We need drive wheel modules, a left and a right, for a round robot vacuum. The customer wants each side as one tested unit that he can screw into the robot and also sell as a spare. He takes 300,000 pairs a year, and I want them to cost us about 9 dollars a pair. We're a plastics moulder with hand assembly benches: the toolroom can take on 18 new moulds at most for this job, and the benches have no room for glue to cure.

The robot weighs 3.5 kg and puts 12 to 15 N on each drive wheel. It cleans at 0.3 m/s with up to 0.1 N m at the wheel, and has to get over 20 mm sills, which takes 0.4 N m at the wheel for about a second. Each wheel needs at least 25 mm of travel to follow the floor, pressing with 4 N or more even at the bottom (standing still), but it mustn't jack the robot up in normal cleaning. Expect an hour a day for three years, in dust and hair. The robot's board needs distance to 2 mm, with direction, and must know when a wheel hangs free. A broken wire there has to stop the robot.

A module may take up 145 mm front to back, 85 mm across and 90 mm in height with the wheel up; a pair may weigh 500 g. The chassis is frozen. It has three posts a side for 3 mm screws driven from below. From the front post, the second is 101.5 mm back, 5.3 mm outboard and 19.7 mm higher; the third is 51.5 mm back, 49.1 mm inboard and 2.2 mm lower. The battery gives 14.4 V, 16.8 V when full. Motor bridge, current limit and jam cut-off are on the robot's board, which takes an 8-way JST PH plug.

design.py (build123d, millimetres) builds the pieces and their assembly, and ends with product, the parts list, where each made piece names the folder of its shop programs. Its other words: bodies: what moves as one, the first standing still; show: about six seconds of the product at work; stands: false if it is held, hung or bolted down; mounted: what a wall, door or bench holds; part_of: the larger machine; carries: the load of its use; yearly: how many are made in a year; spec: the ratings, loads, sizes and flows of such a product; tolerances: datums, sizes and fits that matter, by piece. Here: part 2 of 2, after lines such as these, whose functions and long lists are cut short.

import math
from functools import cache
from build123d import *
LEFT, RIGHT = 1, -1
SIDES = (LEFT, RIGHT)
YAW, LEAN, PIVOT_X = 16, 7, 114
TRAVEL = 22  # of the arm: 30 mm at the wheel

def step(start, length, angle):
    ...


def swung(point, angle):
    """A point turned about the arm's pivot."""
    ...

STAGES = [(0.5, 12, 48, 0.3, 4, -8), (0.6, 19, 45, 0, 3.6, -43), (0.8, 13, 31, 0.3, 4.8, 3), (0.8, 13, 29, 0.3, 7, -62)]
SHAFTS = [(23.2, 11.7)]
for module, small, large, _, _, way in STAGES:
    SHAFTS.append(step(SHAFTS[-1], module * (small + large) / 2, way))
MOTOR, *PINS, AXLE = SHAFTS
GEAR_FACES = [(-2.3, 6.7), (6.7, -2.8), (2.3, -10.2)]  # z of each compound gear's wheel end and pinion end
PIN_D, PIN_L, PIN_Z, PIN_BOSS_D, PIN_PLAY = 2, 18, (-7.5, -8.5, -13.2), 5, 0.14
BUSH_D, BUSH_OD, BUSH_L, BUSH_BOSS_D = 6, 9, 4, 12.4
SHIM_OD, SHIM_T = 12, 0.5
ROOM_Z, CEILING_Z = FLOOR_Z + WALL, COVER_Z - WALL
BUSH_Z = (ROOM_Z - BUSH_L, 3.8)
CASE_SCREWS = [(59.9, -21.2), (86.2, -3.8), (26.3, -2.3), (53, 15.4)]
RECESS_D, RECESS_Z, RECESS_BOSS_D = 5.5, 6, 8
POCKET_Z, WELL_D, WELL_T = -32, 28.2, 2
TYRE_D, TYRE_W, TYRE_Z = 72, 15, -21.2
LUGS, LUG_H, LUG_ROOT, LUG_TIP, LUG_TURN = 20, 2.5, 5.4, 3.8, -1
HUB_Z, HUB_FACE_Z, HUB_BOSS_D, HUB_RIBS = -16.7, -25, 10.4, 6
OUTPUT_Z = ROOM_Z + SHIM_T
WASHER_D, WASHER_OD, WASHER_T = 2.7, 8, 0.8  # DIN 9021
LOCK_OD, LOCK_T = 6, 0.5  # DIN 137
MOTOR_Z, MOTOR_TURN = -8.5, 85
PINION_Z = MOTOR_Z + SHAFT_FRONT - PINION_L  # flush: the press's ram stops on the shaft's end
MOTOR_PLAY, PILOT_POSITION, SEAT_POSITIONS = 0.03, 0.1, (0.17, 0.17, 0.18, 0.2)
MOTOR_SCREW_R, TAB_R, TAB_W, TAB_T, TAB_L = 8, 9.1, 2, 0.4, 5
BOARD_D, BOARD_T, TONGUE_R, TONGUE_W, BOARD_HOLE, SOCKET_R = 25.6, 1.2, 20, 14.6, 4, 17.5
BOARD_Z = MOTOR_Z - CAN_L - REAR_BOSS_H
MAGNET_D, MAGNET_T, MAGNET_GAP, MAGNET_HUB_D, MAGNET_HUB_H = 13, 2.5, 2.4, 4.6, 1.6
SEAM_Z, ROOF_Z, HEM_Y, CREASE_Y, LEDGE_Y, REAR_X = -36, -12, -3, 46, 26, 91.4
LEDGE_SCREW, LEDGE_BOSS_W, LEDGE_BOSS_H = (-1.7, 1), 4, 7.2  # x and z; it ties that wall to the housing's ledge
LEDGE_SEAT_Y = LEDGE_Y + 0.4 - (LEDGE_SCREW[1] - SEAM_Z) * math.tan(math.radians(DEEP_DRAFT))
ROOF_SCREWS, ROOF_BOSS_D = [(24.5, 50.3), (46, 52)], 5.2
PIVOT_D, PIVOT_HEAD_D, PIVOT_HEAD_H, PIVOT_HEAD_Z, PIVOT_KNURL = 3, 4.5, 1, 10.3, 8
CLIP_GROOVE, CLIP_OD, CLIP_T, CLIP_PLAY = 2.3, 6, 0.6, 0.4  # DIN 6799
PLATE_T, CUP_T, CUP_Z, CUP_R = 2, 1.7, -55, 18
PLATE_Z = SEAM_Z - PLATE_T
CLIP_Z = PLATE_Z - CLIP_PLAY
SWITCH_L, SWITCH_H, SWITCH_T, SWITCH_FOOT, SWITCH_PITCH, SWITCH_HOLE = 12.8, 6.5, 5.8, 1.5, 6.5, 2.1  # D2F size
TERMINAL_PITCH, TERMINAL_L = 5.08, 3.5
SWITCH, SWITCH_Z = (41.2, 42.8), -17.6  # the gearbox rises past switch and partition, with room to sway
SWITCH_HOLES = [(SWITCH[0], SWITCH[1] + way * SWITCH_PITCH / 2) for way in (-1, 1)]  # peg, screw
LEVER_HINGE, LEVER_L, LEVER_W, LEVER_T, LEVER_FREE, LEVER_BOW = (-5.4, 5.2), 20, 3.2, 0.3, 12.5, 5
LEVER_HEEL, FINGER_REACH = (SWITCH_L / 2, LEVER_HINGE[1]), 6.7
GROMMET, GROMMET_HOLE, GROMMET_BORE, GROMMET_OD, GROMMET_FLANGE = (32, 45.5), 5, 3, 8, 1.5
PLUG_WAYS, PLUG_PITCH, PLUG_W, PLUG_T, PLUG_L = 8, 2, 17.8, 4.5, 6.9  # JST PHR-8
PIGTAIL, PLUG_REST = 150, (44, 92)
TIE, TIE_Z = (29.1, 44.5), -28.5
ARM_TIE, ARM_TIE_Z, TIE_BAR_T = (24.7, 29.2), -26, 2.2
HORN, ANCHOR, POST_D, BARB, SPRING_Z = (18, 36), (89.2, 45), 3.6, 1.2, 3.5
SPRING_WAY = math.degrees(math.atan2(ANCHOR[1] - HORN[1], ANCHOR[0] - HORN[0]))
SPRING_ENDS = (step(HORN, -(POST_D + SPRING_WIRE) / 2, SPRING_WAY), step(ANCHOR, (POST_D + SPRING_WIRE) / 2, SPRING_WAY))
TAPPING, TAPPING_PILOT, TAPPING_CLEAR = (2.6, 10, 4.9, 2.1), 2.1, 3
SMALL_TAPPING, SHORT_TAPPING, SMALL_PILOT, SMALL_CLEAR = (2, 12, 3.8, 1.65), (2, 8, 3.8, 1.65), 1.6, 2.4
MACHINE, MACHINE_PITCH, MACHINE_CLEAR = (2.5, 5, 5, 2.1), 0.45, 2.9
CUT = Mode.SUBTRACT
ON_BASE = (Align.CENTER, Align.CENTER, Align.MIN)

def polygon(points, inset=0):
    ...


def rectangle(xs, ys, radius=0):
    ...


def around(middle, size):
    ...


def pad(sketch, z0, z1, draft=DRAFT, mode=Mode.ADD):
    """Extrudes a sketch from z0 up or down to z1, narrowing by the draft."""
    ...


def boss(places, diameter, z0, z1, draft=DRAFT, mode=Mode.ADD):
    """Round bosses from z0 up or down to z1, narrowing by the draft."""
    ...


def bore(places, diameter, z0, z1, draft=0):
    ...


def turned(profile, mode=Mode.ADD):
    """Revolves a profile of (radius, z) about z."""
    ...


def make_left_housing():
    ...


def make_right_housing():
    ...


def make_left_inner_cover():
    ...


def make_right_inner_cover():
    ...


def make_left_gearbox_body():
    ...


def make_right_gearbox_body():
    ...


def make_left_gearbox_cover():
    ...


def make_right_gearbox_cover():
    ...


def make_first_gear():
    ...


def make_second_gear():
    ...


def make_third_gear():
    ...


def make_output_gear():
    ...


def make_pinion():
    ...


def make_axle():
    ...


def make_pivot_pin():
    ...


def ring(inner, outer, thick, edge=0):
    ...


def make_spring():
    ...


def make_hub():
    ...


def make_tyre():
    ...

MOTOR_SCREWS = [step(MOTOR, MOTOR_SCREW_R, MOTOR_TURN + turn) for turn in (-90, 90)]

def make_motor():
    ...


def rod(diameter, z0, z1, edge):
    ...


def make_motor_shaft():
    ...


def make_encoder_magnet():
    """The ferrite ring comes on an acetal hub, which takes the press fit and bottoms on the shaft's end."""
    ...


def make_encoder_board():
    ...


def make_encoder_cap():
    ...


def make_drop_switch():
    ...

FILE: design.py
@cache
def make_switch_lever():
    flat = LEVER_HEEL[0] - LEVER_HINGE[0]
    with BuildPart() as lever:
        with BuildSketch():
            with Locations(LEVER_HINGE):
                Circle(0.6)
                Rectangle(flat + 0.1, LEVER_T, align=(Align.MIN, Align.CENTER))
            with Locations(Location(LEVER_HEEL, -LEVER_BOW)):
                Rectangle(LEVER_L - flat, LEVER_T, align=(Align.MIN, Align.CENTER))
        extrude(amount=LEVER_W / 2, both=True)
    return lever.part


@cache
def make_host_plug():
    with BuildPart() as plug:
        pad(rectangle(around(0, PLUG_W), around(0, PLUG_T)), 0, -2.4, 0)
        pad(rectangle(around(0, PLUG_W - 1), around(0, PLUG_T - 1.2)), -2.4, -PLUG_L, 0)
        with Locations((0, PLUG_T / 2 - 0.4, -PLUG_L)), GridLocations(PLUG_W - 5, 1, 2, 1):
            Box(0.8, 0.8, PLUG_L - 2, align=ON_BASE)  # keys
        with Locations((0, 0, -PLUG_L)), GridLocations(PLUG_PITCH, 1, PLUG_WAYS, 1):
            Box(0.9, 0.9, 4, align=ON_BASE, mode=CUT)
    return plug.part


@cache
def make_grommet():
    with BuildPart() as grommet:
        boss([(0, 0)], GROMMET_OD, -GROMMET_FLANGE, 0, 0)
        boss([(0, 0)], GROMMET_OD, PLATE_T, PLATE_T + GROMMET_FLANGE, 0)
        fillet(grommet.edges().filter_by(GeomType.CIRCLE), 0.6)
        boss([(0, 0)], GROMMET_HOLE, 0, PLATE_T, 0)
        bore([(0, 0)], GROMMET_BORE, -GROMMET_FLANGE, PLATE_T + GROMMET_FLANGE)
    return grommet.part


def pan_screw(thread, length, head_d, head_h, point):
    with BuildPart() as screw:
        boss([(0, 0)], head_d, 0, head_h, 0)
        fillet(screw.edges().sort_by(Axis.Z)[-1], head_h / 2)
        turned([(0, 0), (0, -length), (thread / 2 - point / 2, -length), (thread / 2, point - length), (thread / 2, 0)])
        for plane in (Plane.XZ, Plane.YZ):  # cross recess
            extrude(plane * polygon([(-0.4, head_h / 3), (0.4, head_h / 3), (0.3 * head_d, head_h + 0.1), (-0.3 * head_d, head_h + 0.1)]), 0.3, both=True, mode=CUT)
    return screw.part


@cache
def make_case_screw():
    return pan_screw(*TAPPING, 2)


@cache
def make_switch_screw():
    return pan_screw(*SMALL_TAPPING, 1.6)


@cache
def make_ledge_screw():
    return pan_screw(*SHORT_TAPPING, 1.6)


@cache
def make_machine_screw():
    return pan_screw(*MACHINE, 0.4)


@cache
def make_pivot_clip():
    with BuildPart() as clip:
        with BuildSketch():
            Circle(CLIP_OD / 2)
            Circle(CLIP_GROOVE / 2, mode=CUT)
            Polygon((0, -0.95), (1, -0.95), (3.2, -1.8), (3.2, 1.8), (1, 0.95), (0, 0.95), align=None, mode=CUT)
        extrude(amount=CLIP_T)
    return clip.part


def make_gear_pin():
    return rod(PIN_D, 0, PIN_L, 0.3)


def make_bush():
    return ring(BUSH_D, BUSH_OD, BUSH_L, 0.3)


def make_thrust_washer():
    return ring(BUSH_D + 0.06, SHIM_OD, SHIM_T)


def make_spring_washer():
    return ring(WASHER_D, LOCK_OD, LOCK_T)  # pressed flat by its screw


def make_wheel_washer():
    return ring(WASHER_D, WASHER_OD, WASHER_T)


# ================================================================ places
PIVOT_HEIGHT = TYRE_D / 2 - swung(AXLE, LEAN)[1]
TURNS = [0]  # of each shaft, so that its teeth stand in mesh
for _, small, large, _, _, way in STAGES:
    TURNS.append(way + 180 + (180 - (TURNS[-1] - way) * small) / large)


def stand(side):
    return Pos(-side * PIVOT_X, 0, PIVOT_HEIGHT) * Rot(0, 0, side * YAW) * Rot(90, 0, 0) * Rot(0, 0, side * LEAN)


def at(side, place, z, turn=0, flip=False):
    """A place in the left module, or its twin in the right one."""
    return stand(side) * Pos(side * place[0], place[1], z) * Rot(0, 0, 90 + side * (turn - 90)) * Rot(180 * flip, 0, 0)


def plug_rest(side):
    return Pos(-side * PLUG_REST[0], PLUG_REST[1], PLUG_T / 2) * Rot(90, 0, 0)


def point(side, place, z):
    return list(at(side, place, z).position)


def direction(side, x, y, z):
    return list(at(side, (x, y), z).position - stand(side).position)


if __name__ == "__main__":
    assembly = Compound(children=[
        stand(LEFT) * make_left_housing(),  # Left housing-1
        stand(RIGHT) * make_right_housing(),  # Right housing-1
        stand(LEFT) * make_left_inner_cover(),  # Left inner cover-1
        stand(RIGHT) * make_right_inner_cover(),  # Right inner cover-1
        stand(LEFT) * make_left_gearbox_body(),  # Left gearbox body-1
        stand(RIGHT) * make_right_gearbox_body(),  # Right gearbox body-1
        stand(LEFT) * make_left_gearbox_cover(),  # Left gearbox cover-1
        stand(RIGHT) * make_right_gearbox_cover(),  # Right gearbox cover-1
        *[at(s, AXLE, TYRE_Z, LUG_TURN) * make_hub() for s in SIDES],  # Hub
        *[at(s, AXLE, TYRE_Z, LUG_TURN) * make_tyre() for s in SIDES],  # Tyre
        *[at(s, AXLE, 0, LUG_TURN) * make_axle() for s in SIDES],  # Axle
        *[at(s, MOTOR, PINION_Z, TURNS[0]) * make_pinion() for s in SIDES],  # Pinion
        *[at(s, PINS[0], GEAR_FACES[0][0], TURNS[1]) * make_first_gear() for s in SIDES],  # First gear
        *[at(s, PINS[1], GEAR_FACES[1][0], TURNS[2], flip=True) * make_second_gear() for s in SIDES],  # Second gear
        *[at(s, PINS[2], GEAR_FACES[2][0], TURNS[3], flip=True) * make_third_gear() for s in SIDES],  # Third gear
        *[at(s, AXLE, OUTPUT_Z, TURNS[4]) * make_output_gear() for s in SIDES],  # Output gear
        *[at(s, (0, 0), PIVOT_HEAD_Z) * make_pivot_pin() for s in SIDES],  # Pivot pin
        *[at(s, SPRING_ENDS[0], SPRING_Z, SPRING_WAY) * Plane.YZ.location * make_spring() for s in SIDES],  # Spring
        *[at(s, MOTOR, BOARD_Z, MOTOR_TURN, flip=True) * make_encoder_board() for s in SIDES],  # Encoder board
        *[at(s, MOTOR, MOTOR_Z, MOTOR_TURN) * make_encoder_cap() for s in SIDES],  # Encoder cap
        *[at(s, MOTOR, MOTOR_Z, MOTOR_TURN) * make_motor() for s in SIDES],  # Motor
        *[at(s, MOTOR, MOTOR_Z) * make_motor_shaft() for s in SIDES],  # Motor shaft
        *[at(s, MOTOR, BOARD_Z - BOARD_T - MAGNET_GAP, flip=True) * make_encoder_magnet() for s in SIDES],  # Encoder magnet
        *[at(s, SWITCH, SWITCH_Z, -90, flip=s == LEFT) * make_drop_switch() for s in SIDES],  # Drop switch
        *[at(s, SWITCH, SWITCH_Z, -90, flip=s == LEFT) * make_switch_lever() for s in SIDES],  # Switch lever
        *[plug_rest(s) * make_host_plug() for s in SIDES],  # Host plug
        *[at(s, GROMMET, PLATE_Z) * make_grommet() for s in SIDES],  # Grommet
        *[at(s, place, z) * make_gear_pin() for s in SIDES for place, z in zip(PINS, PIN_Z)],  # Gear pin
        *[at(s, AXLE, z) * make_bush() for s in SIDES for z in BUSH_Z],  # Bush
        *[at(s, AXLE, z) * make_thrust_washer() for s in SIDES for z in (ROOM_Z, HUB_Z)],  # Thrust washer
        *[at(s, AXLE, HUB_FACE_Z, flip=True) * make_wheel_washer() for s in SIDES],  # Wheel washer
        *[at(s, AXLE, HUB_FACE_Z - WASHER_T, flip=True) * make_spring_washer() for s in SIDES],  # Wheel spring washer
        *[at(s, AXLE, HUB_FACE_Z - WASHER_T - LOCK_T, flip=True) * make_machine_screw() for s in SIDES],  # Wheel screw
        *[at(s, place, MOTOR_Z + WELL_T) * make_spring_washer() for s in SIDES for place in MOTOR_SCREWS],  # Motor spring washer
        *[at(s, place, MOTOR_Z + WELL_T + LOCK_T) * make_machine_screw() for s in SIDES for place in MOTOR_SCREWS],  # Motor screw
        *[at(s, place, RECESS_Z) * make_case_screw() for s in SIDES for place in CASE_SCREWS],  # Gearbox screw
        *[at(s, place, PLATE_Z, flip=True) * make_case_screw() for s in SIDES for place in ROOF_SCREWS],  # Housing screw
        *[at(s, SWITCH_HOLES[1], SWITCH_Z + SWITCH_T / 2) * make_switch_screw() for s in SIDES],  # Switch screw
        *[at(s, (LEDGE_SCREW[0], LEDGE_SEAT_Y), LEDGE_SCREW[1], 90) * Plane.YZ.location * make_ledge_screw() for s in SIDES],  # Ledge screw
        *[at(s, (0, 0), CLIP_Z, 45, flip=True) * make_pivot_clip() for s in SIDES],  # Pivot clip
    ])


# ================================================================ product
def made(name, material, finish):
    return {name: {"folder": name.lower().replace(" ", "_"), "material": material, "finish": finish}}


GREY, ARM_GREY = "#5c5e62 plastic", "#595d61 plastic"
MOTOR_NAME = "brushed DC motor 365 with rear shaft, 15 V, 6750 rpm, stall 0.029 N m at 1.2 A, carbon brushes 1500 h"
SWITCH_NAME = "snap-action lever switch 12.8 x 6.5 x 5.8, 20 mm leaf lever, SPDT, 30 V 0.1 A, gold contacts, solder tags"
PIECES = {
    **made("Left housing", "ABS", GREY), **made("Right housing", "ABS", GREY),
    **made("Left inner cover", "ABS", GREY), **made("Right inner cover", "ABS", GREY),
    **made("Left gearbox body", "ABS", ARM_GREY), **made("Right gearbox body", "ABS", ARM_GREY),
    **made("Left gearbox cover", "ABS", ARM_GREY), **made("Right gearbox cover", "ABS", ARM_GREY),
    **made("Hub", "ABS", "black plastic"), **made("Tyre", "rubber NR", "black rubber"),
    **made("Axle", "case-hardening steel 16MnCr5", "steel"), **made("Pinion", "brass C360", "brass"),
    **made("First gear", "acetal (POM)", "white plastic"), **made("Second gear", "PA6", "#e9e4cf plastic"),
    **made("Third gear", "acetal (POM)", "white plastic"), **made("Output gear", "PA6-GF30", "#e9e4cf plastic"),
    **made("Pivot pin", "cold-heading steel C10C", "nickel steel"), **made("Spring", "spring steel", "steel"),
    **made("Encoder board", "FR4", "green plastic"), **made("Encoder cap", "PP", "black plastic"),
    "Motor": {"bought": MOTOR_NAME, "material": "steel", "finish": "zinc steel", "grams": 62,
              "threads": [{"male": False, "d": MACHINE[0], "pitch": MACHINE_PITCH, "from": [0, y, 0], "to": [0, y, -3.5]} for y in (-MOTOR_SCREW_R, MOTOR_SCREW_R)]},
    "Motor shaft": {"bought": MOTOR_NAME, "material": "steel", "finish": "steel", "grams": 1.7},
    "Encoder magnet": {"bought": "encoder magnet 13 x 2.5, 8 poles, on an acetal hub with a blind bore for a 2.3 shaft",
                       "material": "acetal hub, bonded ferrite ring", "finish": "#2b2b2d plastic", "grams": 1.2},
    "Drop switch": {"bought": SWITCH_NAME, "material": "pbt", "finish": "black plastic", "grams": 0.52},
    "Switch lever": {"bought": SWITCH_NAME, "material": "stainless steel 301", "finish": "stainless steel", "grams": 0.1},
    "Host plug": {"bought": "JST PH 8 plug housing PHR-8", "material": "nylon", "finish": "white plastic", "grams": 0.3},
    "Grommet": {"bought": "rubber grommet for a 5 mm hole, 5 x 3, 2 mm panel", "material": "rubber", "finish": "black rubber", "grams": 0.19},
    "Gear pin": {"bought": "hardened dowel pin 2 m6 x 18, steel, ISO 8734", "material": "hardened steel, 60 HRC", "finish": "ground steel", "grams": 0.44},
    "Bush": {"bought": "sintered bronze bush 6 x 9 x 4, ISO 2795", "material": "sintered bronze SINT-A50, oil-soaked", "finish": "bronze, brass-coloured", "grams": 0.93},
    "Thrust washer": {"bought": "shim ring 6 x 12 x 0.5, steel, DIN 988", "material": "steel strip, cold rolled", "finish": "steel", "grams": 0.33},
    "Wheel washer": {"bought": "large washer DIN 9021 M2.5, 8 x 0.8, zinc steel", "material": "steel", "finish": "zinc steel", "grams": 0.28},
    "Wheel spring washer": {"bought": "DIN137 M2.5"},
    "Motor spring washer": {"bought": "DIN137 M2.5"},
    "Wheel screw": {"bought": "pan head screw M2.5 x 5 with nylon locking patch", "material": "steel", "finish": "zinc steel", "grams": 0.45,
                    "threads": [{"male": True, "d": MACHINE[0], "pitch": MACHINE_PITCH, "from": [0, 0, 0], "to": [0, 0, -MACHINE[1]]}]},
    "Motor screw": {"bought": "ISO7045 M2.5x5"},
    "Gearbox screw": {"bought": "TAPPING 2.6x10", "finish": "blackened steel"},
    "Housing screw": {"bought": "TAPPING 2.6x10", "finish": "blackened steel"},
    "Switch screw": {"bought": "TAPPING 2x12"},
    "Ledge screw": {"bought": "TAPPING 2x8"},
    "Pivot clip": {"bought": "DIN6799 2.3"},
}

MODULES = [(LEFT, "left"), (RIGHT, "right")]
GEARS = ["First gear", "Second gear", "Third gear"]
PER_MODULE = {"Gear pin": 3, "Bush": 2, "Thrust washer": 2, "Motor spring washer": 2, "Motor screw": 2, "Gearbox screw": 4, "Housing screw": 2}


def copies(side, *pieces):
    """The names of these pieces' copies in one module."""
    names = []
    for piece in pieces:
        count = PER_MODULE.get(piece, 1)
        if piece in PIECES:
            names += [f"{piece}-{SIDES.index(side) * count + k + 1}" for k in range(count)]
        else:
            names += [f"{dict(MODULES)[side].capitalize()} {piece}-1"]
    return names


def bodies(side, hand):
    return {
        f"{hand} arm": copies(side, "gearbox body", "gearbox cover", "Gearbox screw", "Motor", "Motor spring washer", "Motor screw", "Encoder board", "Encoder cap", "Gear pin", "Bush"),
        f"{hand} wheel": copies(side, "Hub", "Tyre", "Axle", "Output gear", "Thrust washer", "Wheel washer", "Wheel spring washer", "Wheel screw"),
        **{f"{hand} {gear.lower()}": copies(side, gear) for gear in GEARS},
        f"{hand} rotor": copies(side, "Motor shaft", "Pinion", "Encoder magnet"),
        f"{hand} switch lever": copies(side, "Switch lever"),
    }


def joins(side, hand):
    body, cover = copies(side, "gearbox body", "gearbox cover")
    pairs = [("Pivot pin", "housing", "press"), ("Output gear", "Axle", "overmould"),
             ("Pinion", "Motor shaft", "press"), ("Encoder magnet", "Motor shaft", "press"),
             ("Encoder board", "Motor", "solder"), ("Encoder cap", "Motor", "snap"),
             ("Tyre", "Hub", "press")]
    return [*[[*copies(side, a, b), how] for a, b, how in pairs],
            *[[pin, body, "press"] for pin in copies(side, "Gear pin")],  # a light push fit; two blind holes shut each pin in
            *[[bush, case, "press"] for bush, case in zip(copies(side, "Bush"), (body, cover))]]


def joints(side, hand):
    axis = direction(side, 0, 0, side)  # turns the arm up, and the wheel forward

    def hinge(name, on, place, **more):
        return {"name": f"{hand} {name}", "type": "hinge", "on": on, "moves": f"{hand} {name}", "at": point(side, place, SWITCH_Z), "axis": axis, **more}

    return [hinge("arm", "housings", (0, 0), range=[0, TRAVEL]),
            hinge("wheel", f"{hand} arm", AXLE),
            *[hinge(gear.lower(), f"{hand} arm", place) for gear, place in zip(GEARS, PINS)],
            hinge("rotor", f"{hand} arm", MOTOR),
            hinge("switch lever", "housings", (SWITCH[0] - LEVER_HINGE[1], SWITCH[1] - LEVER_HINGE[0]),
                  range=[-LEVER_FREE, 0])]


def stops(side, hand):
    return [{"joint": f"{hand} arm", "at": end, "between": copies(side, "gearbox cover", "housing")} for end in (0, TRAVEL)]


def couples(side, hand):
    shafts, wheels = ["rotor", *[gear.lower() for gear in GEARS], "wheel"], ["Pinion", *GEARS, "Output gear"]
    return [{"follows": f"{hand} {shafts[k]}", "drive": f"{hand} {shafts[k + 1]}", "ratio": -STAGES[k][2] / STAGES[k][1],
             "between": copies(side, wheels[k], wheels[k + 1])} for k in reversed(range(len(STAGES)))]


def followers(side, hand):
    return [{"joint": f"{hand} switch lever", "between": copies(side, "Switch lever", "gearbox body"), "toward": -1}]


def springs(side, hand):
    return [{"copy": copies(side, "Spring")[0], "from": [f"{hand} arm", point(side, SPRING_ENDS[0], SPRING_Z)],
             "to": ["housings", point(side, SPRING_ENDS[1], SPRING_Z)]}]


def drives(side, hand):
    # on 14.4 V: 2.8 mN m at 5800 rpm and 28 mN m stalled, through 50.4 to 1 at 70%;
    # cleaning takes 0.05 to 0.1 N m, and a sill 0.4 N m for about a second
    return [{"joint": f"{hand} wheel", "by": copies(side, "Motor", "Motor shaft"), "rated": 0.1, "peak": 0.98, "speed": 690, "brake": False}]


def order(side, hand):
    def put(names, way=0, travel=30):
        return {"put": names, "from": direction(side, 0, 0, way), "travel": travel} if way else {"put": names}

    def fit(*pieces, way=0, travel=30):
        return put(copies(side, *pieces), way, travel)

    def group(name, *steps):
        return {"group": f"{hand} {name}", "steps": list(steps)}

    main_bush, cover_bush = copies(side, "Bush")
    gear_washer, hub_washer = copies(side, "Thrust washer")
    return [
        group("motor", fit("Motor", "Motor shaft"), fit("Pinion", way=1), fit("Encoder board", way=-1), fit("Encoder magnet", way=-1)),
        group("output shaft", fit("Axle"), fit("Output gear", way=1)),  # the gear is moulded on
        group("lid", fit("gearbox cover"), put([cover_bush], -1)),
        group("tyred hub", fit("Hub"), fit("Tyre", way=-1)),
        group("drive", fit("gearbox body"), put([main_bush], 1), fit("Gear pin", way=1),
              put([f"@{hand} motor"], -1, 45), fit("Motor spring washer", way=1), fit("Motor screw", way=1), fit("Encoder cap", way=-1),
              put([gear_washer], 1), put([f"@{hand} output shaft"], 1, 40),
              fit("Third gear", way=1), fit("First gear", way=1), fit("Second gear", way=1),  # then greased
              put([f"@{hand} lid"], 1), fit("Gearbox screw", way=1),
              put([hub_washer], -1), put([f"@{hand} tyred hub"], -1), fit("Wheel washer", way=-1),
              fit("Wheel spring washer", way=-1), fit("Wheel screw", way=-1)),
        # grommet and plug are already on the harness, and go in with it
        group("switch cover", fit("inner cover"), fit("Drop switch", "Switch lever", way=1), fit("Switch screw", way=1),
              {**fit("Grommet"), "from": direction(side, 0, 1, 0), "travel": 20}),
        # the housing lies on its outer wall: its pin guides the arm in, and both spring posts stand open
        fit("housing", way=1, travel=60), fit("Pivot pin", way=1, travel=60), put([f"@{hand} drive"], -1, 70),
        fit("Spring", way=-1, travel=70),
        # the wheel is held up while the cover goes on, so that the finger is clear of the switch's lever
        {**fit("Host plug"), "from": [0, 0, 1], "travel": 20}, put([f"@{hand} switch cover"], -1, 70),
        fit("Housing screw", way=-1), {**fit("Ledge screw"), "from": direction(side, 0, 1, 0), "travel": 40},
        {**fit("Pivot clip"), "from": direction(side, *step((0, 0), -1, 45), 0), "travel": 12},
    ]


# Rails, from the host's main board through each module's plug: the motor's H-bridge, 14.4 V (16.8 V full), 0.2 A running
# and 1.2 A stalled, on pins 1 and 2; the battery's 14.4 V, 10 mA, for the encoder's 3.3 V regulator on 3 and 4, with its two tracks on 5 and 6;
# the drop switch's normally closed contact on 7 and 8, so that a broken lead reads as a dropped wheel and stops the drive.
# Fuse, cell protection and the cut-off for a jammed wheel are the host's.
WIRES = [("MOTOR_A", "AWG26 flex red", 0.5), ("MOTOR_B", "AWG26 flex black", 0.5), ("VBAT", "AWG28 flex orange", 0.01),
         ("GND", "AWG28 flex brown", 0.01), ("ENC_A", "AWG28 flex white", 0.01), ("ENC_B", "AWG28 flex yellow", 0.01)]


def harnesses(side, hand):
    board, switch, plug, grommet, cover, arm = copies(side, "Encoder board", "Drop switch", "Host plug", "Grommet", "inner cover", "gearbox body")
    outboard, inboard = direction(side, 0, 0, 1), direction(side, 0, 0, -1)
    tips = SWITCH[0] + SWITCH_FOOT + TERMINAL_L - 0.8
    return [{
        "name": f"{hand.capitalize()} wheel harness", "after": copies(side, "Wheel screw")[0],
        "ends": {
            "encoder": {"board": board, "ref": "J1"},
            "switch": {"on": switch, "by": "solder", "at": point(side, (tips, SWITCH[1]), SWITCH_Z - 0.6), "out": inboard,
                       "pins": {name: point(side, (tips, SWITCH[1] + k * TERMINAL_PITCH), SWITCH_Z - 0.6) for name, k in (("COM", 1), ("NC", -1))}},
            "host": {"on": plug, "drawn": plug, "by": f"JST PH {PLUG_WAYS}", "at": list(plug_rest(side).position), "out": [0, -1, 0], "row": [1, 0, 0]},
        },
        "holds": {"grommet": {"by": grommet, "at": point(side, GROMMET, SEAM_Z - PLATE_T / 2), "along": outboard},
                  "tie": {"tie": cover, "at": point(side, TIE, TIE_Z), "along": outboard},
                  "arm tie": {"tie": arm, "at": point(side, ARM_TIE, ARM_TIE_Z), "along": outboard}},
        "runs": [{"via": ["grommet", PIGTAIL, point(side, (44, 41), -55), point(side, (60, 5), -58), "host"], "cover": "sleeve"},
                 ["grommet", 10, "tie", 54, point(side, (27, 37), -5), "arm tie", 10, "encoder"],
                 ["tie", 44, point(side, (33, 46.5), -22), point(side, (41, 49.4), -27), point(side, (45.5, 45), -30), "switch"]],
        "wires": [*[[net, f"host.{k + 1}", f"encoder.{k + 1}", wire, amps] for k, (net, wire, amps) in enumerate(WIRES)],
                  ["DROP", "host.7", "switch.NC", "AWG28 flex blue", 0.01], ["DROP_RETURN", "host.8", "switch.COM", "AWG28 flex blue", 0.01]],
    }]


def tolerances(side, hand):
    """The seats that set the gears' centre distances are held closer than the rest of a moulding.

    The motor's pilot is reamed in a jig that locates on the first gear's seat.
    """
    heights = {"body": [z + 1 for z in (*PIN_Z, BUSH_Z[0])], "cover": [*[z + PIN_L - 1 for z in PIN_Z], BUSH_Z[1] + BUSH_L - 1]}
    body, cover = ([{"at": [side * x, y, z], "position": zone} for (x, y), z, zone in zip(SHAFTS[1:], zs, SEAT_POSITIONS)]
                   for zs in heights.values())
    pilot = {"at": [side * MOTOR[0], MOTOR[1], MOTOR_Z + 1], "position": PILOT_POSITION}
    motor_face = [side * MOTOR[0], MOTOR[1] + MOTOR_SCREW_R, MOTOR_Z]
    return {f"{hand.capitalize()} gearbox body": {"datums": [motor_face, body[0]["at"], body[-1]["at"]], "features": [pilot, *body]},
            f"{hand.capitalize()} gearbox cover": {"features": cover}}


product = {
    "name": "Robot vacuum drive wheel modules, left and right",
    "yearly": 300000,
    "part_of": "robot vacuum",
    "stands": False,
    "mounted": [copy for side in SIDES for copy in copies(side, "housing", "inner cover")],
    "pieces": PIECES,
    "bodies": {"housings": ["Left housing-1", "Right housing-1"], **bodies(*MODULES[0]), **bodies(*MODULES[1])},
    **{entries.__name__: [entry for module in MODULES for entry in entries(*module)]
       for entries in (joins, joints, stops, couples, followers, springs, drives, order, harnesses)},
    "tolerances": {**tolerances(*MODULES[0]), **tolerances(*MODULES[1])},
    "show": [{"move": {"left arm": TRAVEL, "right arm": TRAVEL}, "seconds": 1},
             {"move": {"left wheel": 480, "right wheel": 480, "left arm": 7}, "seconds": 1.2, "steady": True},
             {"move": {"left wheel": 960, "right wheel": 960, "left arm": TRAVEL, "right arm": 7}, "seconds": 1.2, "steady": True},
             {"move": {"left wheel": 1440, "right wheel": 360, "right arm": TRAVEL}, "seconds": 1.6, "steady": True},
             {"move": {"left arm": 0, "right arm": 0}, "seconds": 1}],
    # each wheel carries up to 15 N of the 3.5 kg robot
    "carries": [{"on": copies(side, "Tyre"), "newtons": 15, "way": direction(side, 0, 1, 0)} for side in SIDES],
    "spec": {"grams": 440, "volts": 14.4,  # the mass is an estimate: 220 g a module
             "loads": [{"joint": f"{hand} wheel", "newton_metres": 0.4} for _, hand in MODULES]},
}
